**Background**
Contract sprayers and larger farms treat rice terraces, orchards and wet fields where a tractor cannot go. They need an agricultural spraying drone with six rotors (a hexacopter) that carries a useful load of liquid, travels in a pickup and is worked by one person at the field's edge.

**Goals**
- Carry 20 litres (20 kg) of spray liquid.
- Fly 0.16 h on one charge while emptying the tank, at a mean draw of no more than 5.2 kW, so that a field generator keeps up with charging.
- Spray at least 4.5 l/min over a swath of at least 4 m, from 2 to 3 m above the crop, and hold that height by itself.
- Lift at least 1.5 times the take-off weight at full power.
- Be refilled, given fresh energy and packed for the road by one person without tools.

**Constraints**
- Mass ready to fly, tank empty: 27.5 kg.
- Packed size: within 1,250 x 700 x 850 mm. Ready to fly: within a 3 x 3 m take-off mat.
- Supply: 51.8 V nominal, to suit the chargers that customers already own.
- Landing: twice the full weight, shared evenly by the landing gear.
- A spray nozzle that catches in the crop sees 50 N from any side.
- Outdoors, 0 to 40 °C, in dust, rain and spray chemicals; hosed down daily.
- Volume: 20,000 a year.
- We assemble and wire in our own halls and have the usual suppliers of a drone maker: sheet work, composites, machining, castings of all kinds, plastics and rubber, forging, tube and profile, printing, circuit boards and finishing.

---

**What the rotors must lift**

27.5 kg plus 20 kg of liquid is 47.5 kg at take-off, or 466 N. Hover therefore asks 78 N of each rotor. The brief's 1.5 times asks 117 N, and I design for 132 N, so that some growth in mass does not eat the margin.

An 838 mm propeller needs about 3.1 N·m at 2,400 rpm in loaded hover and 5.3 N·m at full lift. A direct-drive outrunner with a 100 x 15 mm stator gives 4 N·m without end and 6 N·m at peak. At 75 rpm/V its no-load speed on 51.8 V is 3,885 rpm, against the 3,100 rpm of full lift. A smaller motor with a gear would save some copper but add six gearboxes to seal against chemicals. The shaft runs in two 6001 bearings. Its 132 N of thrust is small for them: a quarter of their static rating of 2.36 kN, a usual limit along the shaft, is 590 N.

**Six arms that pass each other**

The discs set the spread: 2.53 m across and 2.21 m long. To pack, the arms must fold. Each side arm measures 685 mm from fold to rotor. The front ones swing back and the rear ones forward, so both lie along the same flank, about 200 to 215 mm from the centreline. At one height they would collide. I put the front side tubes at 570 mm and the rear ones at 466 mm, which leaves 64 mm between the tubes. The same step separates the side discs, which just overlap in plan. The nose and tail arms fold down. Telescoping arms would avoid the step, but would need sliding joints and spare cable in every arm.

The tank hangs between two beams with its middle 4 mm from the rotors' centre, so trim hardly changes as it empties. The battery stands behind it, and pumps and electronics balance it in front. Tank and battery lift straight out. The tank's valve enters a dry-break socket, with horns to guide it, and a sprung latch holds the battery.

The beams are extruded 6061-T6 boxes, 20 x 40 mm, with 5 mm flanges to take M5 threads. The weakest section is the slot for the power lead. There the front rotors give 132 x (0.565 + 2 x 0.297) = 153 N·m, or 77 N·m a beam. On 1,890 mm³ that is 41 MPa. A die-cast A380 node at each end carries three arms and houses a board. Stacked carbon plates would be light, but would need separate arm seats and separate sealed boxes.

**A fold that does not rattle**

Full lift puts 132 x 0.637 = 84 N·m on a side arm's butting face. A plain hinge would carry 90 N·m through two bushes only 28 mm apart, over 3 kN each, and 0.1 mm of wear would become 2.5 mm at the rotor. So the pins only guide. A hand-turned union nut, M52 x 2 in PA6-GF30, draws the knuckle's collar onto the root's end. Bending in its 3 mm wall behind the thread is about 12 MPa. On the nose and tail arms the pins lie below the tube, so lift presses the faces shut. A TPU block rubs on the knuckle's tails and holds a folded arm.

The tubes are roll-wrapped carbon, 40 x 37 mm. Where a side tube leaves its knuckle it sees 132 x 0.555 = 73 N·m on 1,683 mm³, or 44 MPa. Aluminium of that section would weigh 1.2 kg for the six instead of 0.7 kg.

Each blade turns on its own M6 bolt between a forged 7075 hub and a stamped clamp plate, and spinning straightens it. A blade of about 90 g, with its centre 185 mm out, pulls 0.09 x 0.185 x 325² = 1.8 kN at 3,100 rpm.

**Legs**

Twice the weight on four legs, rounded up for growth, is 250 N each. The skid stands 94 mm outboard of the upper leg, which bends it sideways with at most 23.5 N·m. At the rail's bolt hole, the weakest section of the 20 x 1.5 mm tube, that is about 100 MPa. The foot's middle also lies 166 mm fore or aft of that hole. If the leg took all of this 250 x 0.166 = 41.5 N·m as well, it would add at most 112 MPa, and 6061-T6 would still not yield. Cross braces tie the legs, and moulded saddles and tees clamp the tubes without welding.

**Liquid**

A separate boom would have to fold too. I hang a fork with two nozzles under each of the four side arms, so the arms are the boom: eight nozzles over 1.7 m, with 110 degree fans. Four pumps of 1.5 l/min feed one fork each through a four-channel meter. Hoses run outside the tubes, where a leak shows. A radar under the tray reads the height.

The tank is blow-moulded HDPE. Its upper and lower blocks come to 350 x 188 x 184 plus 230 x 278 x 172 mm, or 23 litres. Walls, corners and flutes leave about 21, of which only about 20 lie below the lowest edge of the tilted neck.

**Current**

Loaded hover takes 6 x 3.1 N·m x 251 rad/s = 4.7 kW at the shafts, and about 6.2 kW or 120 A from the pack if the drives are 75 percent efficient. That is for 47.5 kg; at the 50.4 kg that it really weighs with a full tank, it is about 6.8 kW or 131 A. The 14-cell, 18 Ah pack plugs onto a blade socket. The rear board feeds three arms, and two 8 mm² trunks inside the beams feed the front board and its three. Power and signal wires pass between the fold pins and through the tubes to a potted speed controller under each motor. The motor's three pins plug straight into it.

**Making and building**

At 20,000 a year tools pay. Nodes, fold roots, knuckles, motor mounts and bells are die-cast with draft, and only mating faces, seats, holes and threads are machined. Covers, tees, forks and blades are moulded. Straight tubes are sawn and drilled.

Assembly starts with nodes on beams, then fold roots, landing gear, tray, battery cradle and pumps, then boards and trunks. Each arm is built on the bench, pinned to its root and plugged in. Covers, tank, battery and propellers come last. For service, three screws open a pod and four clamp bolts free its motor mount, though the controller's leads must be unplugged in the node and drawn out through the arm. The strainer unscrews from below with the outlet valve.

**Against the brief**

Empty mass is missed. The pieces add up to about 29.4 kg and wires and hoses to 1 kg, so 30.4 kg against 27.5 kg. I see no cheap way to shed 2.9 kg: will the buyer accept 30.4 kg? Lift isn't shown yet: by the calculated thrust, 792 N over 494 N is 1.6 against 1.5, but 7 percent less thrust would miss it. The propeller must be measured on a thrust stand, and its blades enlarged if it falls short.

The 20 litres fit only with the tank filled to the neck's edge, so that is to be tested. The folded arms measure about 1,105 x 595 x 735 mm, inside the limit of 1,250 x 700 x 850 mm, but the blades of the two rear side rotors then cross ahead of the nose at one height; how to lay them is to be tested. They would strike each other, so one rotor's blades must be swung further forward by hand once its arm is folded and before the other arm follows, without passing 1,250 mm. The mat is met, with 2.53 x 2.21 m on 3 x 3 m, and so is the supply, as 14 cells of 3.7 V make 51.8 V. The even landing is met by the leg tubes, at no more than about 215 MPa against a yield of 240 MPa; the moulded clamps are to be tested.

Flight time is to be tested: 5.2 kW for 0.16 h is 832 Wh of the pack's 932 Wh, a thin reserve. Mean draw is to be tested too. Hover power falls as the tank empties, and I estimate about 5.0 kW at the heavier mass.

Flow, swath and height hold are to be tested. The pumps are rated 6 l/min in all, but the tips pass only about 5.4 l/min at 4 bar. For the 50 N snag, the stem sees about 43 MPa in bending and twist, well under its yield of 240 MPa, while its moulded socket and fork need a test. Sealing, chemicals and the temperature range are to be tested.

Refilling and battery change need no tools, so they are met. Packing needs none either, but as laid out it is missed until those blades clear each other. It is also slow: six sleeves of 7.5 turns, blades parked first, and the nose arm before the rear side arms before the front side arms.

Some weak spots remain. Only friction keeps a hand-tight sleeve from loosening, and the preload a hand gives is to be tested. Keeping the faces shut under 84 N·m would take about 7 kN, while a hand's 10 N·m or so gives only about 1 kN. They will part on one side and leave the bending to the sleeve, which must be tested for creep, wear and fatigue before it flies. An arm that folds in flight brings the aircraft down, so each sleeve needs a sprung catch, released by hand. The full tank may bulge by an estimated 8 mm, or 12 mm when warm. The front node is only 2.5 mm away at its lip and the guide round the battery 7 mm, so the tank may rub and lift out stiffly. Its walls must be stiffened, or the lip and the guide set back, until it clears both when full and warm. At full lift, with drives 85 percent efficient, an arm draws 39 A through a 40 A fuse and a trunk nearly 60 A through a 60 A fuse; at the 75 percent assumed for hover, both fuses would be overloaded. If one trunk fails, the other cannot carry the three front arms for long with a full tank. A blown fuse can drop the aircraft on someone, so an arm's fuse and leads must carry 5.3 x 325 / 0.75 / 51.8 = 44 A, either trunk 3 x 44 = 132 A alone and the pack's fuse and plug twice that, with heavier cable. There is no stop button on the aircraft; the remote stops the motors. If its signal fails for half a second on the ground, the flight board must stop them by itself, a function it still has to be given.

**Sleeves, fuses, ground stop, tank and blades to put right**

None of these changes is in the model that follows. The catches, current path, ground stop, tank clearance and parked blades hold up its release; the mass, to which the catches and heavier cable will add a little, waits for the buyer.

design.py (build123d, millimetres) builds the pieces and their assembly, and ends with product, the parts list, where each made piece names the folder of its shop programs. Its other words: bodies: what moves as one, the first standing still; joins: how the copies of a body hold; joints: a tree, each at 0 in the pose drawn; stops: copies that meet at the end of a range; couples: gears, screws, belts and cables; springs: their two ends; order: each copy with the way it comes from, and how far; show: about six seconds of the product at work; set: formed after fitting; carries: the load of its use; yearly: how many are made in a year; spec: the ratings, loads, sizes and flows of such a product; drives: what moves each axis; tools: tool points with their payload; balances: it walks, flies, swims or balances; harnesses: wires and cables with their ends, holds and runs, cut to length. Part 1 of 4:

FILE: design.py
"""Six-rotor crop spraying drone, 20 litres. X is forward, Y left, Z up."""
import math
from collections import defaultdict, namedtuple

from build123d import *


# Arms: rotor axis, height of the tube, heading, fold to rotor, roll of the fold about the tube,
# fold angle, forward lean of the motor, spin (1 is counter-clockwise), angle of the hub and of each blade
Arm = namedtuple("Arm", "x y z heading length roll fold cant spin hub blades tube")
ARMS = {
    1: Arm(688, 0, 540, 0, 425, -90, 90, 0, 1, 260, (90, -75), "Front tube"),
    2: Arm(420, 840, 570, 70, 685, 0, 110, 0, -1, 112, (86, -88), "Front side tube"),
    3: Arm(-420, 846, 466, 105, 685, 180, 104, 5, 1, 80, (-13, 59), "Rear left tube"),
    4: Arm(-688, 0, 505, 180, 375, -90, 104, 0, -1, 15, (59, -23), "Rear tube"),
    5: Arm(-420, -846, 466, -105, 685, 0, 104, -5, -1, 350, (70, -72), "Rear right tube"),
    6: Arm(420, -840, 570, -70, 685, 180, 110, 0, 1, 315, (-14, 42), "Front side tube"),
}
FRONT_ARMS, REAR_ARMS, SPRAY_ARMS, AERIAL_ARMS = (1, 2, 6), (3, 4, 5), (2, 3, 5, 6), (2, 6)
BOTH = (1, -1)

# Fold: x along the arm from the pins, y toward the side it folds to, z along the pins
TUBE_D, TUBE_BORE, TUBE_START, TUBE_END = 40, 37, 54, -130
PIN_Y, PIN_D, PIN_BUSH_D, PIN_BUSH_L, PIN_THREAD, PIN_PITCH = 14, 8, 10, 6, 10, 1
FLANGE_X, FLANGE_T, FLANGE_Y, FLANGE_Z = -35, 6, 24, 33
FLANGE_BOLTS = [(y, z) for y in (-16, 16) for z in (-27, 27)]
SLOT_HALF, SLOT_START, SLOT_RELIEF, SLOT_END, SLOT_R, CHEEK_Z = 17, -29, -13, 20, 8, 22
EAR_IN, EAR_OUT, EAR_LOW, EAR_TOP, TAIL_R, TAIL_TIP = 10.7, 16.8, -1, 15, 19, 5
BRAKE_GRIP, BRAKE_WALL, BRAKE_WEB, BRAKE_SCREW = 1.3, 7.6, 2.5, -4  # the ears' tails rub with about 4.5 N m
BUTT_X, COLLAR_END, COLLAR_D, SHOULDER_ANGLE = 48, 68, 49.4, 15  # the sleeve draws this collar onto the root's end
THREAD_START, THREAD_D, THREAD_PITCH, THREAD_LEAD_IN, TAKE_UP = 31, 52, 2, 1.4, 3  # M52 x 2 on the root
FERRULE_END, FERRULE_D, FERRULE_BORE, RIVET_X = 130, 45, TUBE_D + 0.2, 118.6
CABLE_PORT, BUNG_L = 24, 10
SLEEVE_D, SLEEVE_TAIL_D, SLEEVE_START, SLEEVE_END, SLEEVE_RIBS, SLEEVE_TURNS = 58, 51.6, 34, 100, 12, 7.5

# Motor pod: origin where the rotor axis meets the tube's, x outward
BOX_START, BOX_END, BOX_HALF, DECK_LOW, DECK_TOP, DECK_D = -197, -58, 27, 23, 26, 128
SPLIT, CAP_LOW, FIN_H, PEG_X, SADDLES = 0.3, -23, 5, -150, (-195.2, -165, -135)
CLAMP_BOLTS = [(x, y) for x in (-183, -147) for y in (-25, 25)]
POD_WALL, POD_TOP, POD_LOW, POD_SCREW_R, POD_SCREW_ANGLES = 1.8, 32, -52, 59.5, (0, 143, -143)
POD_ROWS = [(POD_LOW, -42, 33, 20, 10), (-48, -47, 38, 24, 13), (-24, -64, 50, 30, 17), (-6, -66, 57, 40, 27),
            (7, -67, 63, 58, 52), (17, -67.5, 67.5, 67.5, 65), (POD_TOP, -68, 68, 68, 65.5)]  # z, from x, to x, half width, corner
LENS_W, LENS_H = 21, 23
LAMP_X, LAMP_PITCH, PIPE_W, PIPE_T, PIPE_BEND_R, PIPE_TURN = 46.5, 3.9, 11, 3.6, 14, 86
BASE_PCD, BASE_D, BASE_TOP, TOWER_D, TOWER_TOP, PILOT_D = 46, 56, 33, 36, 54, 34
SHAFT_D, BEARING_D, BEARING_W, BEARING_Z = 12, 28, 8, (29, 46)  # 6001-2RS, with C3 clearance because both rings sit tight
BEARING_SEAT, JOURNAL_D, BELL_SEAT_D = BEARING_D - 0.02, SHAFT_D + 0.005, SHAFT_D + 0.04  # N7, k5 and u6
STATOR_D, STATOR_H, STATOR_Z, LEAD_OUT_Z, SLOTS, POLES = 100, 15, 39, 34.4, 36, 42
RING_D, RING_BORE, RING_Z, RING_TOP, BELL_TOP = 110, 106, 35, 59, 63
HUB_T, CLAMP_T, PIVOT_R, EYE_T, EYE_D, SHIM_T, BLADE_BUSH_D = 7, 3, 33, 5.9, 28, 0.5, 9
BLADE_BUSH_L, EYE_GROOVE, O_RING = 7, 1.4, (15, 2)  # the eye runs free; an O-ring in its groove sets the friction
HUB_BOLTS = [(x, y) for x in (-19, 19) for y in (-14, 14)]  # their heads stop the folded blades
PROP_D = 838
# Blade sections: x, leading y, trailing y, leading z, chord angle, thickness, thickness of the edges, arch.
# The chords stand 2 degrees over the 229 mm pitch and are arched to lift 13.5 kgf at 3,100 rpm
BLADE_ROWS = [(7, 11, -11, 0, 0, 5.6, 5, 0), (18, 11.5, -11.5, 0.1, 0.5, 5.6, 5, 0), (31, 13, -15, 1.3, 4, 6, 4, 0), (47, 15.5, -25, 2.4, 10, 6, 2.2, 0.8),
              (70, 20, -42, 3.2, 17, 6, 0.9, 2.8), (100, 22, -49, 3.4, 17.3, 5.6, 0.9, 4), (140, 21.5, -46.5, 3, 13.9, 5.1, 0.9, 4), (190, 19.5, -41, 2.6, 11.3, 4.5, 0.9, 3.7),
              (245, 16.5, -34.5, 2.6, 9.5, 3.9, 0.9, 3.2), (300, 13, -28, 2.8, 8.2, 3.2, 0.9, 2.6), (350, 9, -23, 3, 7.4, 2.5, 0.9, 1.9), (PROP_D / 2 - PIVOT_R, 4, -19, 3, 7, 2, 0.9, 1.3)]
BLADE_STOW, GATE_LAND = 90, 0.2
ESC_Z, ESC_SIZE, ESC_CORNER, PHASE_X = 16, (-40, 50, 45), 20, 36
ESC_SCREWS = [(x, y) for x in (-28, 28) for y in (-37, 37)]
LINK_CAPS, LINK_CAP_D = [(x, y) for x in (-30, -12) for y in (-19, 19)], 16
POTTING_BACK, POTTING_FRONT, POTTING_RIM, PARTS_H, LAMP_H = 2.5, 5.4, 1.2, 4.2, 2
THERMAL_PLAN = [(-38, -26), (27, -26), (27, 26), (-38, 26), (-38, 21), (20, 21), (20, -21), (-38, -21)]

# Spray forks, in the pod's frame
STEM_X, STEM_D, STEM_TOP, STEM_LOW, STEM_BOLT = -95, 22, -27, -212, 22
STEM_PINS = (-48, -198)
NOZZLES = [(-4, -234), (-280, -244)]
TEE_Y, TEE_Z = 21, -180
HOSE_D, HOSE_TIES, CLIP_RISE = 8, (215, 440), 6

# Centre frame
BEAM_Y, BEAM_Z, BEAM_W, BEAM_H, BEAM_X = 133, 490, 20, 40, (-194, 175)
BEAM_TOP, BEAM_LOW = BEAM_Z + BEAM_H / 2, BEAM_Z - BEAM_H / 2
FRONT_BOLTS, REAR_BOLTS, GUIDE_BOLTS, TRUNK_X = (113, 167), (-184, -166, -148), (-180, -105), 140
SHELF_END, SHELF_T, DOWEL_X, DOWEL_D, NODE_DRAIN = -140, 6, -175, 5, (-240, -108)
TRUNK_SLOT, TRUNK_GUIDES, TRUNK_PORT, TRUNK_D = (34, 14), (-191, 98), 17, 12.5  # for the power trunk
NODE_WALL, BOLT_PAD, COVER_WALL, BOARD_T = 2.5, 5, 2, 1.6
GASKET_FREE, GASKET_T, LIMITER_D = 3, 2, 4  # closed-cell EPDM foam, as cut and as squeezed down to the screws' sleeves
SEAT_T, SIDE_SEAT_T, SEAT_DRAFT, PORT_D = 3.6, 4, 24, 20  # the arms' seats, and their cable ports
FRONT_RIM, REAR_LOW, REAR_RIM = 607, 431, 534
FRONT_FLOOR = [(102, 148, 8), (186, 143, 14), (196, 96, 50), (224.8, 42, 12)]
FRONT_WAIST = [(101, 186, 10), (203.5, 148.7, 8), (201, 98, 50), (225.2, 46, 12)]
FRONT_TOP = [(98.5, 190, 12), (184, 196, 28), (206.5, 152, 14), (204, 98.5, 47), (228, 47, 15)]
REAR_PLAN = [(-194.5, 159, 10), (-267, 139.5, 10), (-276, 45, 14)]
CANOPY_SCREWS = [(104.2, 165), (104.2, 45), (199.6, 134), (218.5, 54), (186, 180)]  # the last holds the ear down, through the lip
REAR_WALL_SCREWS, REAR_CORNER_SCREWS = [(-199.7, 46), (-270.6, 46)], [(-199.7, 147), (-262.8, 132)]
REAR_SCREWS = REAR_WALL_SCREWS + REAR_CORNER_SCREWS
CANOPY_H, COVER_H, ANTENNA_AT, ANTENNA_BOLT, ANTENNA_LEAD = 7, 6, (160, 164), 16, -16
HUMP_ROWS = [(6, 110, 223, 138, 128, 86), (14, 111, 221, 112, 100, 72), (19, 112, 219, 88, 76, 58), (31, 115, 208, 74, 62, 48), (35, 122, 190, 64, 53, 41)]  # z, from x, to x, half widths from the back to the nose
NOSE_ROWS = [(566, 293, 42, 24), (569, 291, 41, 22), (592, 243, 31, 27), (595, 236, 27, 25)]  # z, nose x, half width at the back and at the nose
NOSE_BACK, NOSE_SCREWS, ROOT_BACK = 228.3, (-12, 4), -21.5
LOUVRES = (128, 140, 152, 164)
SPRAY_BOARD, SPRAY_Z, SPRAY_SCREWS = (112, 182, 100), 520, [(x, y) for x in (117, 177) for y in (-95, 0, 95)]
POWER_BOARD, POWER_Z, POWER_SCREWS = (-261, -205, 100), 444, [(x, y) for x in (-256, -210) for y in (-62, 62)]
FLOOR_PORTS, GROMMETS = [(198, 45), (198, -45)], [(114, 113), (114, -113)]
RED_TOP, RED_LOW, VENT_Z, VENT_HALF = 506, 424, 488, 44
RED_PLAN = [(128, 98, 10), (226, 98, 16), (244, 60, 16)]
RED_SCREWS = [(x, y) for x in (140, 178) for y in (-106, 106)]
RED_RECESSES = [(66, 86, VENT_Z - 2.5, VENT_Z + 2.5, 2), (47, 54, 440, 447, 3)]  # on each side of its face: from y, to y, from z, to z, corner
FLIGHT_BOARD, FLIGHT_Z, FLIGHT_SCREWS = (133, 181, 76), 490, [(x, y) for x in (138, 176) for y in (-71, 71)]
CAMERA_AT, CAMERA_BOLT = (226, 0, 444), 24
STANDOFF_L, ISOLATOR_L = 12, 8
LINK_AT, LINK_H, LINK_BOLT = (222, 0, BEAM_TOP - 2), 12, 36

# Sockets on the boards
VOLTS, ARM_AMPS, TRUNK_AMPS, FULL_LIFT_AMPS = 51.8, 27, 42, 39  # at the lasting limit of 160 A; and an arm's at full lift, for seconds
ESC_SUPPLY, ESC_SIGNAL, PHASE_YS = (-29, 0), (-36.5, 0), (-8.8, 0, 8.8)
BULLET_D, BULLET_SHANK_D, BULLET_SOCKET_D, BULLET_CUP_D, BULLET_DEPTH = 3.5, 5.5, 4.6, 6, 5  # 3.5 mm bullet contacts
SUPPLY_PADS, SIGNAL_PADS = [(ESC_SUPPLY[0], y) for y in (-6, 6)], [(ESC_SIGNAL[0], y) for y in (-4, 0, 4)]
ARM_SOCKETS = {1: ((138, 0), (166, 8)), 2: ((164, 66), (175, 80)), 6: ((164, -66), (175, -80)),
               3: ((-246, 42), (-252, 84)), 4: ((-238, 0), (-256, 20)), 5: ((-246, -42), (-252, -84))}  # power, signal
REAR_TRUNK, FRONT_TRUNK, REAR_LINK = (-232, 70), (140, 72), (-211, -84)
SPRAY_SOCKETS = {"J3": (160, -88), "J4": (175, -28), "J5": (118, 50), "J6": (118, -50), "J7": (118, -38), "J31": (118, 81), "J32": (118, 65), "J33": (118, -65), "J34": (118, -81)}
FLIGHT_SOCKETS = {"J1": (175, -9), "J2": (175, 13), "J3": (176, 34), "J4": (176, -34)}

# Landing gear
GEAR_X, LEG_PITCH, LEG_Y, LEG_D, LEG_RAKE, LEG_SPLAY = -33, 108, 155.5, 20, 5, 16
LEG_TOP, LEG_KNEE, LEG_BEND_R, LEG_BOLT, SADDLE_T, PIPE_WALL = 17.5, -150, 80, 10, 2.5, 1.5
SKID_Z, SKID_D, SKID_L, BRACE_Z, BRACE_D = 15, 18, 600, 185, 16
TEE_SEAT, TEE_BOLT, TEE_RUN_BOLT = 13, 31, -20
FOOT_L, FOOT_W, FOOT_GRIP = 58, 38, 45
PLUG_GRIP = 0.3  # the rubber plugs' oversize a side
RAIL_Y, RAIL_Z, RAIL_W, RAIL_H, RAIL_X = 135.5, 377.5, 20, 25, (-166, 146)
RAIL_TOP = RAIL_Z + RAIL_H / 2
TRAY_Z, TRAY_T, TRAY_RIB, TRAY_HALF, TRAY_BOLT_Y = BRACE_Z + BRACE_D / 2, 3, 16, 50, 38
RADAR_X, RADAR_D, RADAR_H, RADAR_BOLTS = -40, 116, 158, [(x, y) for x in (-22, 10) for y in (-34, 34)]

# Tank: x from its middle plane
TANK_X, TANK_WALL, TANK_LOW, TANK_TOP, TANK_HALF = 4, 2.4, 232, 735, 86
TANK_UPPER = [(175, BEAM_TOP, 22), (175, 644, 26), (98, 698, 26), (-128, 698, 26), (-175, 672, 26), (-175, BEAM_TOP, 22)]
TANK_LOWER = [(114, TANK_LOW, 22), (116, 502, 8), (165, 572, 20), (165, 620, 20), (-165, 620, 20), (-165, 572, 20), (-116, 502, 8), (-114, TANK_LOW, 22)]
TANK_RIDGE = [(80, 660, 12), (48, TANK_TOP, 12), (-108, TANK_TOP, 14), (-166, 660, 12)]
NECK_AT, NECK_TILT, NECK_D, NECK_PITCH, OUTLET_D = (0, 133, 703), 35, 92, 4, 30
GRIP_FLOOR, GRIP_BAR, BOSS_D, BOSS_T, STRAINER_D = 691, 722.5, 36, 2.5, 20
TANK_DIMPLES, TANK_GROOVES, LEVEL_STRIP = [(62, 636, 40), (84, 540, 14)], (428, 452), (272, 410)  # y, z, diameter; heights
BEAD_H, BEAD_TIP, GROOVE_TIP, FLANKS, CAP_PLAY, CAP_SKIRT, GROOVE_TURNS = 1.8, 1.1, 1.6, 45, 0.4, 12, 3  # the filler's thread
TANK_FOOT_Y, TANK_FOOT_H, CAP_VENT_D = 78, 32, 8
PUMP_X, PUMP_YS, PUMP_BOLT, PUMP_PLATE, PLATE_T, DAMPER_T = 132, (66, 22, -22, -66), 22, (103, 161), 2, 3  # clear of the full tank's bulge
PUMP_PLATE_BOLTS, PLATE_GROMMET, PUMP_TOP = (110, 136), (116, -109), RAIL_TOP - DAMPER_T
METER_X, METER_Z = PUMP_X + 22, PUMP_TOP - 75

# Battery: x from its middle plane
BATTERY_X, BATTERY_LOW, BATTERY_RIM, BATTERY_TOP, BATTERY_HALF, CASE_WALL = -145, 338, 548, 575, (45, 81), 2.4
LID_SCREWS = [(x, y) for x in (-80, -24, 34) for y in (-86, 86)]
SOCKET_X, SOCKET_Z, SOCKET_BOLT, POST_Y, BLADE_YS, SOCKET_SEAL_T = -222, 524, 36, 20, (-10, 0, 10), 5
CASE_CHAMFER, CRADLE_FLARE, HANDLE_ROOM, GUIDE_TOP = 4, 5.5, 32, BEAM_TOP + 3
LATCH_Y, LATCH_Z, LATCH_W, LATCH_OPEN, LATCH_PIN_D = -99, 524, 14, 16, 4
SPRING_Y, SPRING_D, SPRING_WIRE, SPRING_COILS, SPRING_FITTED, SPRING_FREE = -117, 9, 1, 6, 16, 21
CRADLE_BOLTS = (-135, -107)

X, Y, Z = Vector(1, 0, 0), Vector(0, 1, 0), Vector(0, 0, 1)
CUT = Mode.SUBTRACT
Hole = namedtuple("Hole", "at along d depth tap tap_depth ream pitch", defaults=(0, 0, 0, 0))
PITCH = {3: 0.5, 4: 0.7, 5: 0.8, 6: 1, 10: 1.5}


def tan(degrees):
    return math.tan(math.radians(degrees))


def cos(degrees):
    return math.cos(math.radians(degrees))


def polar(r, degrees):
    return r * cos(degrees), r * cos(degrees - 90)


# ---------------------------------------------------------------- sketches and features
def slab(x0, x1, y0, y1, r=0.0):
    """Corners (x, y, radius) of a rectangle."""
    (x0, x1), (y0, y1) = sorted((x0, x1)), sorted((y0, y1))
    return [(x0, y0, r), (x1, y0, r), (x1, y1, r), (x0, y1, r)]


def whole(half):
    """Corners of the left half, and their mirror image."""
    return half + [(x, -y, r) for x, y, r in reversed(half)]


def outline(corners, inset=0.0):
    """A sketch through the corners, each rounded by its radius, with every side moved in by inset."""
    points = [Vector(c[0], c[1]) for c in corners]
    hand = math.copysign(1, sum(a.cross(b).Z for a, b in zip(points, points[1:] + points[:1])))
    if hand < 0:
        return outline(corners[::-1], inset)
    bends = []
    for k, corner in enumerate(corners):
        a, b = (points[k] - points[k - 1]).normalized(), (points[(k + 1) % len(points)] - points[k]).normalized()
        at = points[k] + Z.cross(a + b) * (inset / (1 + a.dot(b)))
        turn = math.atan2(a.cross(b).Z, a.dot(b))
        r = max(corner[2] - math.copysign(1, turn) * inset, 0.4) if corner[2:] and corner[2] else 0
        back = r * math.tan(abs(turn) / 2)
        bends.append((at - a * back, at + (b - a).normalized() * (r / math.cos(turn / 2) - r), at + b * back) if r else (at,))
    with BuildSketch() as sketch:
        with BuildLine():
            for bend, following in zip(bends, bends[1:] + bends[:1]):
                if len(bend) > 1:
                    ThreePointArc(*bend)
                Line(bend[-1], following[0])
        make_face()
    return sketch.face()


def blend(rows, on=Plane.XY, mode=Mode.ADD):
    """A loft through rows (height, corners, inset)."""
    loft([on.offset(z) * outline(corners, inset) for z, corners, inset in rows], ruled=True, mode=mode)


def pad(corners, z0, z1, draft=0.0, on=Plane.XY, mode=Mode.ADD, inset=0.0):
    """An extrusion from z0 to z1 that narrows by the draft angle."""
    if draft:
        blend([(z0, corners, inset), (z1, corners, inset + abs(z1 - z0) * tan(draft))], on, mode)
    else:
        extrude(on.offset(z0) * outline(corners, inset), amount=z1 - z0, dir=on.z_dir, mode=mode)


def turned(profile, on=Plane.XY, mode=Mode.ADD):
    """A revolve of the points (radius, height) about the plane's normal."""
    revolve(Plane(on.origin, on.x_dir, -on.y_dir) * outline(profile), Axis(on.origin, on.z_dir), mode=mode)


def boss(x, y, d, z0, z1, draft=0.0, on=Plane.XY, mode=Mode.ADD):
    """A round boss or pocket, d across at z0, that narrows by the draft angle."""
    turned([(0, z0), (d / 2, z0), (d / 2 - abs(z1 - z0) * tan(draft), z1), (0, z1)], Plane(on.from_local_coords((x, y)), on.x_dir, on.z_dir), mode)


def tapped(at, along, size, depth):
    """A tapped hole, drilled two pitches past its thread."""
    return Hole(at, along, round(size - PITCH[size], 1), depth + 2 * PITCH[size], size, depth)


def drill(holes):
    """Drilled holes with their 118 degree points; threads and reamed sizes at full diameter."""
    for h in holes:
        r = (h.ream or h.d) / 2
        mouth = [(h.tap / 2, 0), (h.tap / 2, h.tap_depth), (r, h.tap_depth)] if h.tap else [(r, 0)]
        turned([(0, 0), *mouth, (r, h.depth), (0, h.depth + r * tan(31))], Plane(Vector(h.at), z_dir=h.along), CUT)


def point(frame, x, y=0.0, z=0.0):
    return (frame * Pos(x, y, z)).position


def way(frame, direction):
    return point(frame, *direction) - frame.position


# ---------------------------------------------------------------- frames
def pod_frame(n):
    arm = ARMS[n]
    return Pos(arm.x, arm.y, arm.z) * Rot(Z=arm.heading) * Rot(X=arm.cant)


def arm_frame(n):
    arm = ARMS[n]
    return Pos(arm.x, arm.y, arm.z) * Rot(Z=arm.heading) * Pos(X=-arm.length)


def fold_frame(n):
    return arm_frame(n) * Rot(X=ARMS[n].roll)


def clip_frame(n):
    """Where an arm's hose leaves the frame: z along the hose, y away from the face that the clip sticks to."""
    if n in FRONT_ARMS:
        side = math.copysign(1, ARMS[n].y)
        return Plane((BEAM_X[1] - 14, side * (BEAM_Y + BEAM_W / 2 + CLIP_RISE), BEAM_Z - 10), X * side, Z).location
    return arm_frame(n) * Plane((FLANGE_X - 16, 0, REAR_LOW - CLIP_RISE - ARMS[n].z), -Y, X).location


def leg_frame(end, side):
    """Origin on the leg at the beam's middle height, y outward."""
    return Pos(GEAR_X + end * LEG_PITCH, side * LEG_Y, BEAM_Z) * Rot(Y=-end * LEG_RAKE) * Rot(Z=90 - 90 * side)


SHIN = Vector(0, *polar(1, LEG_SPLAY - 90))


def on_leg(height):
    """The point of a leg's axis, in its own frame, that stands so high above the floor."""
    z = (height - BEAM_Z) / cos(LEG_RAKE)
    return Vector(0, max(LEG_KNEE - z, 0) * tan(LEG_SPLAY), z)


SKID_AT, BRACE_AT = point(leg_frame(1, 1), *on_leg(SKID_Z)), point(leg_frame(1, 1), *on_leg(BRACE_Z))
SKID_ANGLE, BRACE_ANGLE = way(leg_frame(1, 1), -SHIN).get_angle(-X), 90 - LEG_SPLAY
BRACE_XS = (BRACE_AT.X, 2 * GEAR_X - BRACE_AT.X)
NECK = Plane(NECK_AT, X, (0, *polar(1, 90 - NECK_TILT)))


def tee_frame(at, run, branch):
    return Plane(at, run, run.cross(branch)).location


def skid_tee_frame(end, side):
    leg = leg_frame(end, side)
    return tee_frame(point(leg, *on_leg(SKID_Z)), X * -end, way(leg, -SHIN))


def brace_tee_frame(end, side):
    return leg_frame(end, side) * tee_frame(on_leg(BRACE_Z), -SHIN, -Y)


# ---------------------------------------------------------------- folds
ROOT_HOLES = [*[Hole((0, PIN_Y, s * CHEEK_Z), Z * -s, PIN_THREAD - PIN_PITCH, 10, PIN_THREAD, 8, pitch=PIN_PITCH) for s in BOTH],
              *[Hole((FLANGE_X, y, z), X, 5.5, FLANGE_T + 0.5) for y, z in FLANGE_BOLTS], *[tapped((x, ROOT_BACK, 0), Y, 3, 6) for x in (*NOSE_SCREWS, BRAKE_SCREW)]]
KNUCKLE_HOLES = [Hole((0, PIN_Y, EAR_OUT), -Z, PIN_BUSH_D - 0.2, 2 * EAR_OUT + 3, ream=PIN_BUSH_D), *[Hole((RIVET_X, 0, s * FERRULE_D / 2), Z * -s, 4.1, 4) for s in BOTH]]
PIN_SEAT_HALF, PIN_SEAT_LOW, EAR_FOOT, STOCK = 14, 6, BUTT_X - 0.8, 0.4
NOSE_CORE = [(0, 25.5), (17.4, 25.5), (19.5, 30), (20.1, BUTT_X + STOCK), (0, BUTT_X + STOCK)]  # leaves an even wall under the thread


def lozenge(y0, y1, half, r, draft=1.0):
    """A rectangle, two of whose sides lean away from a parting at 0."""
    low, high = half + y0 * tan(draft), half - y1 * tan(draft)
    return [(y0, -low, r), (0, -half, 0), (y1, -high, r), (y1, high, r), (0, half, 0), (y0, low, r)]


def shoulder(r):
    """Radius and place of a point on the collar's shoulder."""
    return r, COLLAR_END - (r - FERRULE_D / 2) * tan(SHOULDER_ANGLE)


def trough(half):
    """Section of the root's threaded nose as cast: round below, open toward the fold."""
    return [(0.4 - SLOT_HALF, -half, 14.5), (28, -half - 45 * tan(1), 0), (28, half + 45 * tan(1), 0), (0.4 - SLOT_HALF, half, 14.5)]


def make_fold_root(cast=False):
    stock, face, crest = STOCK * cast, FLANGE_X + FLANGE_T, THREAD_D / 2
    with BuildPart() as root:
        pad(lozenge(-FLANGE_Y, FLANGE_Y + 2, FLANGE_Z, 6), FLANGE_X, face + 1, on=Plane.YZ)
        pad([(FLANGE_X, -30), (face - 0.32, -30), (face + 0.21, 0), (face - 0.32, 30), (FLANGE_X, 30)], -40, 40, mode=Mode.INTERSECT)
        cheeks = lozenge(ROOT_BACK, 25, CHEEK_Z + 0.6, 3)
        blend([(face - 1, cheeks, 0), (10, cheeks, 0), (26, lozenge(-20.5, 12, CHEEK_Z - 0.5, 9), 0), (28, lozenge(-14, 8, 16, 7), 0)], Plane.YZ)
        turned([(0, 14), (19, 14), (23.4, 25), (24.3, THREAD_START - 2), (crest + stock, THREAD_START + stock), (crest + stock, BUTT_X - THREAD_LEAD_IN + stock),
                (crest - THREAD_LEAD_IN + stock, BUTT_X + stock), (0, BUTT_X + stock)], Plane.YZ)
        pad(slab(22, 60, -30, 30), PIN_Y - 1, 40, -3, Plane.ZX.rotated((0, 90, 0)), CUT)
        # the slot for the knuckle's ears: cast wide at the flange, milled where they run
        for x0, x1, floor, half in ((SLOT_START + 0.6, SLOT_RELIEF, 0.3, 0.3), (SLOT_RELIEF - 5, SLOT_END - 5, -0.4, -1.2)):
            slot = slab(-SLOT_HALF - half, SLOT_HALF + half, x0, x1)
            blend([(-SLOT_HALF - floor, slot, 0), (28, slot, -45 * tan(1))], Plane.ZX, CUT)
        pad(trough(SLOT_HALF - 1.2), 0, 60, on=Plane.YZ, mode=CUT)
        turned(NOSE_CORE, Plane.YZ, CUT)
        boss(0, 0, CABLE_PORT + 0.8, FLANGE_X, face + 2, 3, Plane.YZ, CUT)
        if not cast:
            pad(slab(-SLOT_HALF, SLOT_HALF, SLOT_RELIEF - 11, SLOT_END, SLOT_R), -SLOT_HALF, 28, on=Plane.ZX, mode=CUT)
            pad(slab(-SLOT_HALF, SLOT_HALF, 0, 60), EAR_LOW - 1, 28, on=Plane.ZX, mode=CUT)
            for s in BOTH:  # seats for the pins' heads
                pad(slab(s * CHEEK_Z, s * 50, -PIN_SEAT_HALF, PIN_SEAT_HALF, SLOT_R), PIN_SEAT_LOW, 28, on=Plane.ZX, mode=CUT)
            drill(ROOT_HOLES)
    return root.part


def make_fold_knuckle(cast=False):
    with BuildPart() as knuckle:
        collar, r, bore, tail = COLLAR_D / 2, FERRULE_D / 2, FERRULE_BORE / 2, -TAIL_R - TAIL_TIP
        seat = [(bore - 0.25, FERRULE_END), (bore - 1.1, TUBE_START + 0.3)] if cast else [(bore + 0.6, FERRULE_END), (bore, FERRULE_END - 0.6), (bore, TUBE_START)]
        turned([(9.4, EAR_FOOT), (collar - 1.3, EAR_FOOT), (collar, BUTT_X + 0.5), shoulder(collar), shoulder(r), (r, FERRULE_END - 0.6), (r - 0.6, FERRULE_END),
                *seat, (18, seat[-1][1]), (17, TUBE_START - 1), (10.6, TUBE_START - 1)], Plane.YZ)
        ear = [(BUTT_X + 2, EAR_LOW, 0), (BUTT_X + 2, EAR_TOP, 0), (31, EAR_TOP, 8), (0, PIN_Y + 10, 9.5), (tail, PIN_Y + 4, TAIL_TIP), (tail, PIN_Y - 4, TAIL_TIP), (20, EAR_LOW, 10)]
        for s in BOTH:
            pad([(EAR_FOOT, s * 9.6), (EAR_FOOT + 0.4, s * 25), (EAR_FOOT - 1, s * 25)], -30, 30, on=Plane.XZ, mode=CUT)
            pad(ear, s * 9.7, s * EAR_OUT, 2)
        pad(EAR_GAP, -40, 40, on=Plane.XZ, mode=CUT)
        if not cast:  # the butting face is milled round the ears
            pad(whole([(-30, 30, 0), (30, 30, 0), (30, EAR_OUT, 0), (EAR_LOW - 0.3, EAR_OUT, 0)]), EAR_FOOT - 1, BUTT_X, on=Plane.YZ, mode=CUT)
            drill(KNUCKLE_HOLES)
    return knuckle.part


EAR_GAP = [(x, s * (EAR_IN - x * tan(1))) for x, s in ((-60, -1), (EAR_FOOT, -1), (EAR_FOOT, 1), (-60, 1))]


def make_lock_sleeve(cast=False):
    """A union nut: it carries the arm's bending across the fold, so that the pins only guide."""
    r, neck, tail, minor = SLEEVE_D / 2, SLEEVE_TAIL_D / 2, FERRULE_D / 2 + 0.3, (THREAD_D - THREAD_PITCH) / 2
    nut = [(minor + 0.3, SLEEVE_START + 1.1)] if cast else [(minor + 0.15, BUTT_X + TAKE_UP), (THREAD_D / 2, BUTT_X + TAKE_UP), (THREAD_D / 2, SLEEVE_START + 0.4)]
    with BuildPart() as sleeve:
        turned([(THREAD_D / 2 + 0.4, SLEEVE_START), (r + 0.2, SLEEVE_START), (r - 0.3, COLLAR_END), (neck, COLLAR_END + 4.5), (neck - 0.5, SLEEVE_END - 1), (neck - 1.3, SLEEVE_END),
                (tail + 0.35, SLEEVE_END), shoulder(tail), shoulder(minor), *nut])
        for k in range(SLEEVE_RIBS):
            blend([(SLEEVE_START, slab(r - 0.5, r + 1.1, -1.6, 1.6), 0), (COLLAR_END, slab(r - 3.5, r + 0.6, -1.25, 1.25), 0), (COLLAR_END + 6, slab(neck - 1, neck + 1.6, -1.15, 1.15), 0),
                   (SLEEVE_END - 8, slab(neck - 1.3, neck + 0.1, -0.8, 0.8), 0)], Plane.XY.rotated((0, 0, k * 360 / SLEEVE_RIBS)))
    return sleeve.part


def make_fold_brake(fold):
    """Two soft tracks for the ears' tails: they slow the arm, hold it folded in a hollow, and stop it there."""
    track, (x, y) = TAIL_R + TAIL_TIP - BRAKE_GRIP, polar(TAIL_R, 180 + fold)
    stop, rear = x + TAIL_TIP, SLOT_START + 0.7
    with BuildPart() as brake:
        pad(whole([(rear, SLOT_HALF, 1), (SLOT_END, SLOT_HALF, SLOT_R)]), SLOT_HALF, -11, 0.5, Plane.XZ)
        with BuildSketch():
            with Locations((0, PIN_Y)):
                Circle(track)
            with Locations((x, PIN_Y + y)):
                Circle(TAIL_TIP + 0.1)
            add(outline([(rear + 2.5, 11), (-track + 3, 2), (0, 2), (0, 11)]))
            add(outline(slab(stop, 40, -20, 40)), mode=CUT)
            add(outline(slab(0, 40, EAR_LOW - 0.6, 40)))
        extrude(amount=CHEEK_Z, both=True, mode=CUT)
        pad(slab(-40, 40, BRAKE_WALL - SLOT_HALF, SLOT_HALF - BRAKE_WALL), SLOT_HALF - BRAKE_WEB, -12, -1, Plane.XZ, CUT)
        boss(BRAKE_SCREW, 0, 3.2, SLOT_HALF, 0, on=Plane.XZ, mode=CUT)
    return brake.part


def make_arm_tube(n):
    """Roll-wrapped carbon tube, bought cut and drilled, with holes for the two rivets and the mount's peg."""
    arm = ARMS[n]
    with BuildPart() as tube:
        turned(slab(TUBE_BORE / 2, TUBE_D / 2, TUBE_START, arm.length + TUBE_END), Plane.YZ)
        boss(RIVET_X, 0, 4.1, -TUBE_D, TUBE_D, on=Plane.XY.rotated((arm.roll, 0, 0)), mode=CUT)
        boss(arm.length + PEG_X, 0, 6, 0, TUBE_D, on=Plane.XY.rotated((arm.cant, 0, 0)), mode=CUT)
    return tube.part


# ---------------------------------------------------------------- motor pods
BASE_BOLTS = [polar(BASE_PCD / 2, 45 + 90 * k) for k in range(4)]
POD_SCREWS = [polar(POD_SCREW_R, a) for a in POD_SCREW_ANGLES]
MOUNT_HOLES = [*[Hole((x, y, DECK_TOP), -Z, 4.5, DECK_TOP + 1) for x, y in CLAMP_BOLTS], *[tapped((x, y, ESC_Z), Z, 3, 6) for x, y in ESC_SCREWS]]
CAP_HOLES = [*[tapped((x, y, -SPLIT), -Z, 4, 11.5) for x, y in CLAMP_BOLTS], *[tapped((STEM_X + s * STEM_BOLT, 0, CAP_LOW), Z, 4, 8.5) for s in BOTH]]
WIRE_NOTCH = 34
PHASE_SLOT, GROMMET_LIP = slab(PHASE_X - 5, PHASE_X + 5, -14, 14, 4), 1.8
CAP_ROWS = [(-SPLIT, BOX_HALF - 0.6), (-14, BOX_HALF - 2), (-20, BOX_HALF - 6), (CAP_LOW, BOX_HALF - 12)]  # z, half width


def make_motor_mount(cast=False):
    with BuildPart() as mount:
        box = slab(BOX_START, BOX_END, -BOX_HALF, BOX_HALF, 3)
        pad(box, DECK_LOW, SPLIT, 1.2)
        for x0, x1 in zip(SADDLES, (*SADDLES[1:], BOX_END + 10)):
            pad(slab(x0 + 1, x1 - 1, -24.8, 24.8, 2), SPLIT, DECK_LOW, 2, mode=CUT)
        for x, y in CLAMP_BOLTS:
            boss(x, y, 9, DECK_LOW, SPLIT, 1.2)
            boss(x, y, 9, DECK_LOW, DECK_TOP, 5)
        boss(0, 0, TUBE_D, BOX_START - 1, TUBE_END, on=Plane.YZ, mode=CUT)
        pad(slab(BOX_START, -40, -BOX_HALF, BOX_HALF, 3), DECK_LOW, DECK_TOP, 25)
        boss(0, 0, DECK_D, DECK_LOW, DECK_TOP, 5)
        boss(PEG_X, 0, 6.1, DECK_LOW, 17, 3)  # keys the mount to the tube
        for y in range(-18, 19, 6):
            blend([(DECK_TOP, slab(BOX_START + 3, -100, y - 1.2, y + 1.2), 0), (DECK_TOP + FIN_H, slab(BOX_START + 6, -112, y - 0.8, y + 0.8), 0)])
        for x, y in ESC_SCREWS:
            boss(x, y, 7, DECK_LOW, ESC_Z, 3)
        for s in BOTH:
            # ribs that stiffen the deck, and bars that take the speed controller's heat
            blend([(DECK_LOW, slab(BOX_END - 2, 22, s * 22.4, s * 26.2), 0), (ESC_Z + 1, slab(BOX_END - 2, 21, s * 22.7, s * 25.9), 0)])
            blend([(ESC_Z + 1, slab(BOX_END - 2, -42, s * 23.2, s * 25.6), 0), (2, slab(BOX_END - 2, BOX_END + 1, s * 23.8, s * 25.3), 0)])
        pad(slab(21.5, 27, -25, 25, 1), DECK_LOW, ESC_Z + 1, 3)
        boss(0, 0, PILOT_D + 0.5, DECK_TOP, DECK_LOW, 3, mode=CUT)
        pad(PHASE_SLOT, DECK_TOP, DECK_LOW, 3, mode=CUT)
        for (x, y), d in [*((p, 4.8) for p in BASE_BOLTS), *((p, 3.7) for p in POD_SCREWS)]:
            boss(x, y, d, DECK_TOP, DECK_LOW, 3, mode=CUT)
        if not cast:
            drill(MOUNT_HOLES)
    return mount.part


def make_mount_cap(cast=False):
    with BuildPart() as cap:
        blend([(z, slab(BOX_START + 0.5 - z * tan(3), BOX_END - 0.5 + z * tan(3), -half, half, 2.5), 0) for z, half in CAP_ROWS])
        for x, y in CLAMP_BOLTS:
            boss(x, y, 8.4, -SPLIT, -17, 2)
        with BuildPart(mode=CUT):
            for x0, x1 in zip((SADDLES[0] + 0.5, *SADDLES[1:]), (*SADDLES[1:], BOX_END - 1.5)):
                blend([(z, slab(x0 + 1 - z * tan(3), x1 - 1 + z * tan(3), -half, half, 2), 0) for z, half in ((0, 24.6), (-13.3, 23.2), (-18.7, 19.7), (-21, 14.7))])
            for x, y in CLAMP_BOLTS:
                boss(x, y, 8.4, 0, CAP_LOW, -2, mode=CUT)
            for s in BOTH:
                boss(STEM_X + s * STEM_BOLT, 0, 8.6, -21.5, -16, 3, mode=CUT)
        boss(0, 0, TUBE_D, BOX_START - 1, TUBE_END, on=Plane.YZ, mode=CUT)
        boss(0, 0, WIRE_NOTCH, BOX_END - 6, BOX_END + 1, on=Plane.YZ, mode=CUT)
        if not cast:
            drill(CAP_HOLES)
    return cap.part


POD_NOSE = Plane((sum(r[2] for r in POD_ROWS[1:3]) / 2, 0, sum(r[0] for r in POD_ROWS[1:3]) / 2), Y,
                 (POD_ROWS[2][0] - POD_ROWS[1][0], 0, POD_ROWS[1][2] - POD_ROWS[2][2]))
POD_NOTCH = [(z, slab(-80 - z * tan(3), -52, -half, half), 0) for z, half in ((CAP_LOW - 0.4, 15.3), (-20.3, 21.4), (-14.2, 25.5), (0, 27.1), (POD_TOP, 28.3))]
POD_WINDOW = [(z, slab(30, x, -half, half), 0) for z, x, half in ((-42, 45.9, 6), (-25, 47, 6.8))]


def make_pod_shell():
    with BuildPart(mode=Mode.PRIVATE) as room:
        lifts = (POD_WALL, 1.1, 0.6, 1.0, 1.3, 0.7, 0)
        insets = (0.8, 1.5, 1.7, 1.5, 1.4, POD_WALL, POD_WALL)
        blend([(z + lift, slab(x0, x1, -half, half, r), inset) for (z, x0, x1, half, r), lift, inset in zip(POD_ROWS, lifts, insets)])
        for (x, y), angle in zip(POD_SCREWS, POD_SCREW_ANGLES):
            boss(x, y, 5.8, DECK_LOW, -25, -0.6, mode=CUT)
            pad(slab(POD_SCREW_R, 70, -0.6, 0.6), DECK_LOW - 1, -20, -0.6, Plane.XY.rotated((0, 0, angle)), CUT)
    with BuildPart() as pod:
        blend([(z, slab(x0, x1, -half, half, r), 0) for z, x0, x1, half, r in POD_ROWS])
        add(room.part, mode=CUT)
        for x, y in POD_SCREWS:
            boss(x, y, 2.4, DECK_LOW, 12, 0.5, mode=CUT)
        blend(POD_NOTCH, mode=CUT)
        blend(POD_WINDOW, mode=CUT)
        boss(0, 0, 8.2, POD_LOW, POD_LOW + 3, mode=CUT)  # for the radio aerial, or else a second drain
        boss(-26, 0, 4, POD_LOW, POD_LOW + 3, mode=CUT)  # drain
    return pod.part


PIPE_SLANT = math.degrees(math.atan2(-POD_NOSE.z_dir.Z, -POD_NOSE.z_dir.X))


def pipe_outline():
    """From the lens, square to it, round a bend and up to the lamps; x and z."""
    first, second = Vector(*polar(1, PIPE_SLANT)), Vector(*polar(1, PIPE_SLANT - PIPE_TURN))
    start = Vector(POD_NOSE.origin.X, POD_NOSE.origin.Z)
    knee = start + first * (3 + PIPE_BEND_R * tan(PIPE_TURN / 2))
    end = knee + second * ((ESC_Z - BOARD_T - 3.2 - knee.Y) / second.Y)
    stations = [(start, Z.cross(first), 0), (knee, Z.cross(first + second) / (1 + first.dot(second)), 1), (end, Z.cross(second), 0)]
    return [(*tuple(at + side * (s * PIPE_T / 2))[:2], bent * (PIPE_BEND_R + s * PIPE_T / 2)) for s in BOTH for at, side, bent in stations[::s]]


def make_light_pipe():
    """Leads the light of the speed controller's three lamps squarely into the frosted lens."""
    with BuildPart() as pipe:
        blend([(y, pipe_outline(), abs(y) * tan(0.6)) for y in (-PIPE_W / 2, 0, PIPE_W / 2)], Plane.XZ)
    return pipe.part


def make_phase_grommet():
    """Closes the deck's slot round the motor's three phase pins."""
    with BuildPart() as grommet:
        pad(PHASE_SLOT, DECK_TOP, ESC_Z, 3, inset=-PLUG_GRIP)
        pad(PHASE_SLOT, DECK_TOP, DECK_TOP + 2, 10, inset=-GROMMET_LIP)
        for y in PHASE_YS:
            boss(PHASE_X, y, BULLET_SHANK_D - PLUG_GRIP, ESC_Z, DECK_TOP + 2, mode=CUT)
    return grommet.part


DECK_SEAL_R, DECK_SEAL_HOLE = (53, 67), 5.8


def make_deck_seal():
    """Sticks under the deck's edge, and presses on the shell's bore."""
    with BuildPart() as seal:
        turned(slab(*DECK_SEAL_R, 0, GASKET_FREE))
        pad(slab(-80, 0, -BOX_HALF, BOX_HALF), 0, GASKET_FREE, mode=CUT)
        for x, y in POD_SCREWS:
            boss(x, y, DECK_SEAL_HOLE, 0, GASKET_FREE, mode=CUT)
    return seal.part


def make_potting():
    """Resin cast round the speed controller and the ends of its leads; the thermal pad and the grommet close its openings."""
    front, back, plan = ESC_Z - BOARD_T - POTTING_FRONT, ESC_Z + POTTING_BACK, board_plan(ESC_SIZE, ESC_CORNER)
    with BuildPart() as potting:
        pad(plan, front, back, inset=-POTTING_RIM)
        pad(plan, ESC_Z - BOARD_T, ESC_Z, mode=CUT)
        pad([(x - 6 * (x < 0), y) for x, y in THERMAL_PLAN], ESC_Z, back, inset=-0.2, mode=CUT)
        pad(PHASE_SLOT, ESC_Z, back, mode=CUT)
        window, face = slab(LAMP_X - 3.2, LAMP_X + 2.4, -6.2, 6.2, 1), ESC_Z - BOARD_T
        pad(plan, face, face - PARTS_H, inset=0.3, mode=CUT)  # the resin between the board's parts is left out
        pad(window, face - LAMP_H, front, inset=-1)
        pad(window, front, face - LAMP_H - 0.2, mode=CUT)
        for x, y in ESC_SCREWS:
            boss(x, y, 7.6, front, back, mode=CUT)
        for x, y in LINK_CAPS:  # their soldered leads
            pad(slab(x - 5.4, x + 5.4, y - 1.4, y + 1.4, 1), ESC_Z, ESC_Z + 1.2, mode=CUT)
        for points, d in ((LINK_CAPS, LINK_CAP_D), (SUPPLY_PADS, 4.8), (SIGNAL_PADS, 1.4)):
            for x, y in points:
                boss(x, y, d, front, ESC_Z - BOARD_T, mode=CUT)
    return potting.part


def make_lamp_lens():
    with BuildPart() as lens:
        pad(slab(-LENS_W / 2, LENS_W / 2, -LENS_H / 2, LENS_H / 2, 4), 0, 2, 30)
    return lens.part


BASE_HOLES = [tapped((x, y, DECK_TOP), Z, 4, BASE_TOP - DECK_TOP + 1.5) for x, y in BASE_BOLTS]
BELL_HOLES = [tapped((x, y, BELL_TOP), -Z, 3, 8) for x, y in HUB_BOLTS]
HUB_HOLES = [*[tapped((s * PIVOT_R, 0, HUB_T), -Z, 6, HUB_T + 2) for s in BOTH], *[Hole((x, y, HUB_T), -Z, 3.4, HUB_T + 1) for x, y in HUB_BOLTS],
             Hole((0, 0, HUB_T), -Z, 16, HUB_T + 1)]
BASE_LOW, SHAFT_LOW, SHAFT_HEAD = DECK_LOW + 0.5, BEARING_Z[0] + 0.4, (15.9, 3)


def make_stator_base(cast=False):
    seat, land, (low, high) = BEARING_SEAT / 2, 12, BEARING_Z
    with BuildPart() as base:
        if cast:
            turned([(seat - 0.3, BASE_LOW - 0.5), (PILOT_D / 2 + 0.4, BASE_LOW - 0.5), (PILOT_D / 2 + 0.6, DECK_TOP - 0.5), (BASE_D / 2 + 0.6, DECK_TOP - 0.5),
                    (BASE_D / 2 + 0.3, BASE_TOP + 0.4), (20.6, BASE_TOP + 0.4), (20.3, STATOR_Z + 0.4), (TOWER_D / 2 + 0.7, STATOR_Z + 0.4), (TOWER_D / 2 + 0.3, TOWER_TOP + 0.5),
                    (seat - 0.3, TOWER_TOP + 0.5), (seat - 0.75, high + 0.4), (land - 0.3, high + 0.4), (land - 0.8, low + BEARING_W - 0.4), (seat - 0.9, low + BEARING_W - 0.4)])
        else:
            turned([(seat + 0.5, BASE_LOW), (PILOT_D / 2 - 0.5, BASE_LOW), (PILOT_D / 2, BASE_LOW + 0.5), (PILOT_D / 2, DECK_TOP), (BASE_D / 2, DECK_TOP), (BASE_D / 2, BASE_TOP),
                    (20, BASE_TOP), (20, STATOR_Z), (TOWER_D / 2 - 0.02, STATOR_Z), (TOWER_D / 2 - 0.02, TOWER_TOP - 0.5), (TOWER_D / 2 - 0.52, TOWER_TOP), (seat + 0.5, TOWER_TOP),
                    (seat, TOWER_TOP - 0.5), (seat, high), (land, high), (land, low + BEARING_W), (seat, low + BEARING_W), (seat, BASE_LOW + 0.5)])
            drill(BASE_HOLES)
    return base.part


def make_motor_bell(cast=False):
    s, spigot = 0.5 * cast, RING_BORE / 2 - 0.03
    with BuildPart() as bell:
        bore = [(5.7, BELL_TOP), (5.2, TOWER_TOP - s)] if cast else [(SHAFT_D / 2, BELL_TOP), (SHAFT_D / 2, TOWER_TOP)]
        lip = [(spigot + 0.3, RING_TOP - 3), (spigot + 0.6, RING_TOP - s)] if cast else [(spigot - 0.5, RING_TOP - 3), (spigot, RING_TOP - 2.5), (spigot, RING_TOP)]
        turned([*bore, (8.2 - s / 5, TOWER_TOP - s), (9.6, 58), (13, 60.8), (44, 60.8), (50, 59.6), (50.6, RING_TOP - 3), *lip,
                (RING_D / 2 + s / 5, RING_TOP - s), (RING_D / 2 - 0.4, RING_TOP + 2), (45, BELL_TOP)])
        for k in range(6):  # vanes that draw air through the windings
            pad(slab(8, 40, -1.2, 1.2), 61.5, 57.5, 4, Plane.XY.rotated((0, 0, 60 * k)))
            for angle in (20, 40):  # outlets for that air
                boss(*polar(40.5, 60 * k + angle), 6, BELL_TOP, 60.8, 3, mode=CUT)
        for x, y in HUB_BOLTS:
            boss(x, y, 8, 61.5, 56.5, 4)
        if not cast:
            drill(BELL_HOLES)
    return bell.part


def make_motor_shaft():
    r, seat, (head_d, head_h) = JOURNAL_D / 2, BELL_SEAT_D / 2, SHAFT_HEAD
    with BuildPart() as shaft:
        turned([(0, SHAFT_LOW), (r - 0.5, SHAFT_LOW), (r, SHAFT_LOW + 0.5), (r, TOWER_TOP + 0.5), (seat, TOWER_TOP + 1), (seat, BELL_TOP),
                (head_d / 2, BELL_TOP), (head_d / 2, BELL_TOP + head_h), (0, BELL_TOP + head_h)])
        drill([tapped((0, 0, SHAFT_LOW), Z, 6, 12.5)])
    return shaft.part


HUB_PLAN = [(45, 11, 10), (29, 12, 5), (22, 20, 5), (15, 20, 5), (6, 13, 6), (-6, 13, 6), (-15, 20, 5), (-22, 20, 5), (-29, 12, 5), (-45, 11, 10)]
CLAMP_PLAN = [(45, 12, 11), (24, 12, 10), (14, 8, 10), (-14, 8, 10), (-24, 12, 10), (-45, 12, 11)]


def make_propeller_hub(cast=False):
    with BuildPart() as hub:
        blend([(0, whole(HUB_PLAN), 0.25), (HUB_T / 2, whole(HUB_PLAN), 0), (HUB_T, whole(HUB_PLAN), 0.25)])
        if not cast:
            drill(HUB_HOLES)
    return hub.part


CLAMP_HOLES = [(s * PIVOT_R, 0, 6.4) for s in BOTH]


def make_plate(corners, thickness, holes):
    with BuildPart() as plate:
        with BuildSketch():
            add(outline(corners))
            for x, y, d in holes:
                with Locations((x, y)):
                    Circle(d / 2, mode=CUT)
        extrude(amount=thickness)
    return plate.part


def make_clamp_plate():
    return make_plate(whole(CLAMP_PLAN), CLAMP_T, CLAMP_HOLES)

def make_blade(spin):
    """A blade that pivots about z and lies along x; its leading edge is toward +y if it turns counter-clockwise."""
    with BuildPart() as blade:
        for x, lead, trail, rise, angle, thick, land, arch in BLADE_ROWS:
            nose, tail = Vector(spin * lead, rise), Vector(spin * trail, rise - (lead - trail) * tan(angle))
            above = min(0.5 + max(x - 24, 0) / 130, 0.85)
            with BuildSketch(Plane.YZ.offset(x)):
                with BuildLine():
                    sides = [Spline(*[nose + (tail - nose) * along + Vector(0, 4 * arch * along * (1 - along) + s * (land / 2 + full * share * (thick - land)))
                                      for along, full in ((0, 0), (0.05, 0.5), (0.15, 0.86), (0.32, 1), (0.65, 0.7), (1, 0))]) for s, share in ((1, above), (-1, 1 - above))]
                    for end in (0, 1):
                        Line(sides[0] @ end, sides[1] @ end)
                make_face()
        loft()
        turned([(0, -EYE_T / 2), (EYE_D / 2 - 0.1, -EYE_T / 2), (EYE_D / 2, 0), (EYE_D / 2 - 0.1, EYE_T / 2), (0, EYE_T / 2)])
        pad(slab(-EYE_D / 2 - GATE_LAND, -12, -2.5, 2.5), 0, EYE_T / 2 - 0.2, 0.5)  # a flat for the gate
        turned([(7, EYE_GROOVE), (10, EYE_GROOVE), (10.3, EYE_T / 2), (6.7, EYE_T / 2)], mode=CUT)  # for the O-ring
        boss(0, 0, BLADE_BUSH_D + 0.2, -EYE_T, EYE_T, mode=CUT)
    return blade.part


def make_stator():
    """Wound 100 x 15 stator on its carrier, with a terminal block and three sleeved phase pins."""
    with BuildPart() as stator:
        top = STATOR_Z + STATOR_H
        turned([(TOWER_D / 2, STATOR_Z), (38, STATOR_Z), (38, STATOR_Z - 2.5), (47, STATOR_Z - 2.5), (47, top + 2.5), (38, top + 2.5), (38, top), (33, top),
                (33, STATOR_Z + 4), (21, STATOR_Z + 4), (21, top - 1), (TOWER_D / 2, top - 1)])
        with BuildSketch(Plane.XY.offset(STATOR_Z)):
            Circle(STATOR_D / 2)
            with PolarLocations(STATOR_D / 2, SLOTS, 5):
                Rectangle(10, 2, mode=CUT)
            Circle(46, mode=CUT)
        extrude(amount=STATOR_H)
        pad(slab(PHASE_X - 4, PHASE_X + 4, -13, 13, 3), LEAD_OUT_Z, STATOR_Z)
        r, shank, shoulder, tip = BULLET_D / 2, BULLET_SHANK_D / 2, ESC_Z + 0.5, ESC_Z - BULLET_DEPTH + 0.4
        for y in PHASE_YS:
            turned([(0, tip), (r - 0.7, tip), (r, tip + 0.9), (r, shoulder), (shank, shoulder + 1.5), (shank, LEAD_OUT_Z), (0, LEAD_OUT_Z)], Plane((PHASE_X, y, 0)))
    return stator.part


def make_phase_socket():
    """Soldered through the speed controller, and entered from its back."""
    r, neck, cup, low = BULLET_D / 2, BULLET_SOCKET_D / 2 - 0.05, BULLET_CUP_D / 2, -BULLET_DEPTH - 0.5
    with BuildPart() as socket:
        turned([(0, low), (cup, low), (cup, -BOARD_T), (neck, -BOARD_T), (neck, 0), (r + 0.3, 0), (r, -0.3), (r, -BULLET_DEPTH), (0, -BULLET_DEPTH)])
    return socket.part


def make_magnet_ring():
    with BuildPart() as ring:
        turned(slab(RING_BORE / 2, RING_D / 2, RING_Z, RING_TOP))
        with BuildSketch(Plane.XY.offset(STATOR_Z)):
            with PolarLocations(STATOR_D / 2 + 2, POLES, 4):
                Rectangle(3, 6)
        extrude(amount=STATOR_H)
    return ring.part


# ---------------------------------------------------------------- spray forks
SOCKET_PIN = [Hole((0, -14.5, STEM_PINS[0]), Y, 4.2, 30)]
FORK_HOLES = [Hole((0, -14.5, STEM_PINS[1]), Y, 4.2, 30), *[tapped((x - STEM_X, 0, z), Z, 10, 19) for x, z in NOZZLES]]
STEM_HOLES = [Hole((0, -STEM_D / 2, z), Y, 4.2, STEM_D + 1) for z in STEM_PINS]
FORK_UNDER = [(-175, -244), (-160, -233), (-16, -216), (16, -216), (60, -223), (81, -234)]  # x, z of its lower edge


def cross_boss(z, top, bottom):
    """Flat seats for a bolt across a socket, run out toward its wide end."""
    pad(slab(-4.5, 4.5, -14.5, 14.5, 1), top, bottom, 0.5, inset=-abs(top - z) * tan(0.5) + 0.03)


def make_stem_socket(cast=False):
    with BuildPart() as socket:
        pad(slab(-29, 29, -15, 15, 7), CAP_LOW, STEM_TOP, 3)
        boss(0, 0, STEM_D + 6.4, STEM_TOP, -60, 1)
        cross_boss(STEM_PINS[0], STEM_TOP, -54)
        for s in BOTH:
            blend([(STEM_TOP, slab(-27, 27, s * 5.5, s * 8.5), 0), (-44, slab(-16, 16, s * 5.8, s * 8.2), 0), (-58, slab(-11, 11, s * 6.1, s * 7.9), 0)])
        boss(0, 0, STEM_D + 1.05, -60, STEM_TOP, 0.7, mode=CUT)
        for s in BOTH:
            boss(s * STEM_BOLT, 0, 4.7, STEM_TOP, CAP_LOW, 2, mode=CUT)
        if not cast:
            drill(SOCKET_PIN)
    return socket.part


def make_pipe(d, wall, start, end, holes, on=Plane.XY):
    with BuildPart() as pipe:
        with BuildSketch(on.offset(start)):
            Circle(d / 2)
            Circle(d / 2 - wall, mode=CUT)
        extrude(amount=end - start)
        drill(holes)
    return pipe.part


def make_drop_stem():
    return make_pipe(STEM_D, 1, STEM_LOW, STEM_TOP, STEM_HOLES)


def make_spray_fork(cast=False):
    """An inverted channel, with a socket for the stem and a threaded eye for each nozzle."""
    under = {-183: NOZZLES[1][1], **dict(FORK_UNDER), 89: NOZZLES[0][1]}
    tops = [(-183, -231, 6), (-175, -222, 7), (-160, -216, 7.5), (-16, -192, 9.5), (16, -192, 9.5), (60, -204, 8), (81, -214, 7), (89, -221, 6)]  # x, z, half width
    with BuildPart() as fork:
        blend([(x, [(-half, under[x], 0), (half, under[x], 0), (half - 1, z, 4), (1 - half, z, 4)], 0) for x, z, half in tops], Plane.YZ)
        with BuildPart(mode=CUT):
            blend([(x, [(2.2 - half, under[x] - 2, 0), (half - 2.2, under[x] - 2, 0), (half - 3.2, z - 2.4, 2), (3.2 - half, z - 2.4, 2)], 0) for x, z, half in tops], Plane.YZ)
            for x, z, d in ((0, under[16], STEM_D + 7.2), *((x - STEM_X, z, 16.7) for x, z in NOZZLES)):
                boss(x, 0, d, z - 3, z + 30, -1, mode=CUT)
        boss(0, 0, STEM_D + 7, under[16], -184, 1)
        cross_boss(STEM_PINS[1], under[16], -191)
        boss(0, 0, STEM_D + 0.95, -184, STEM_LOW, 0.7, mode=CUT)
        boss(0, 0, 6, STEM_LOW, under[16], 3, mode=CUT)  # drain
        for x, z in NOZZLES:
            boss(x - STEM_X, 0, 16.5, z, z + 16, 1)
            boss(x - STEM_X, 0, 8.2, z + 16, z, 1, mode=CUT)
            boss(x - STEM_X, 0, 11, z + 16, z + 30, -2, mode=CUT)
        if not cast:
            drill(FORK_HOLES)
    return fork.part


# ---------------------------------------------------------------- centre frame
def mirrored(points):
    return [(x, s * y) for x, y in points for s in BOTH]


def pad_half(n):
    """Half width and half height of the seat for an arm's root."""
    return (FLANGE_Z, FLANGE_Y + 1) if ARMS[n].roll == -90 else (FLANGE_Y + 1, FLANGE_Z)


def seat_depth(n):
    """A side arm's seat is deeper, so that its lower edge runs into the leaning wall."""
    return SIDE_SEAT_T if n in SPRAY_ARMS else SEAT_T


def seat_plane(n):
    """The face of a node that an arm's root is bolted to; its normal points along the arm."""
    frame = arm_frame(n)
    return Plane(point(frame, FLANGE_X), way(frame, Y), way(frame, X))


def flange_holes(arms):
    return [tapped(point(fold_frame(n), FLANGE_X, y, z), way(fold_frame(n), -X), 5, 11) for n in arms for y, z in FLANGE_BOLTS]


def arm_seats(arms):
    for n in arms:
        w, h = pad_half(n)
        pad(slab(-w, w, -h, h, 6), 0, -seat_depth(n), -SEAT_DRAFT, seat_plane(n))


def seat_backing(n, low, top):
    """Takes from a node's room the strips that back the root's bolts."""
    for y in {round(abs(point(Rot(X=ARMS[n].roll), 0, *bolt).Y)) * s for bolt in FLANGE_BOLTS for s in BOTH}:
        pad(slab(FLANGE_X - 7.2, FLANGE_X + 5, y - 4.5, y + 4.5, 2), top, low, -0.6, Plane(Pos(Z=-ARMS[n].z) * arm_frame(n)), CUT)


def pillar(x, y, reach=3.4):
    """Corners of the pillar that takes a cover's screw; it reaches so far toward the side wall."""
    out = math.copysign(1, y)
    return slab(x - 3.6, x + 3.6, y - out * 3.4, y + out * reach, 1)


def cable_ports(arms):
    return [Hole(seat_plane(n).origin, -seat_plane(n).z_dir, PORT_D, 7) for n in arms]


FRONT_HOLES = [*flange_holes(FRONT_ARMS), *cable_ports(FRONT_ARMS), *[tapped((x, y, FRONT_RIM), -Z, 3, 8) for x, y in mirrored(CANOPY_SCREWS)],
               *[tapped((x, y, SPRAY_Z), -Z, 3, 6) for x, y in SPRAY_SCREWS], *[tapped((x, y, BEAM_TOP), Z, 4, 8.5) for x, y in RED_SCREWS]]
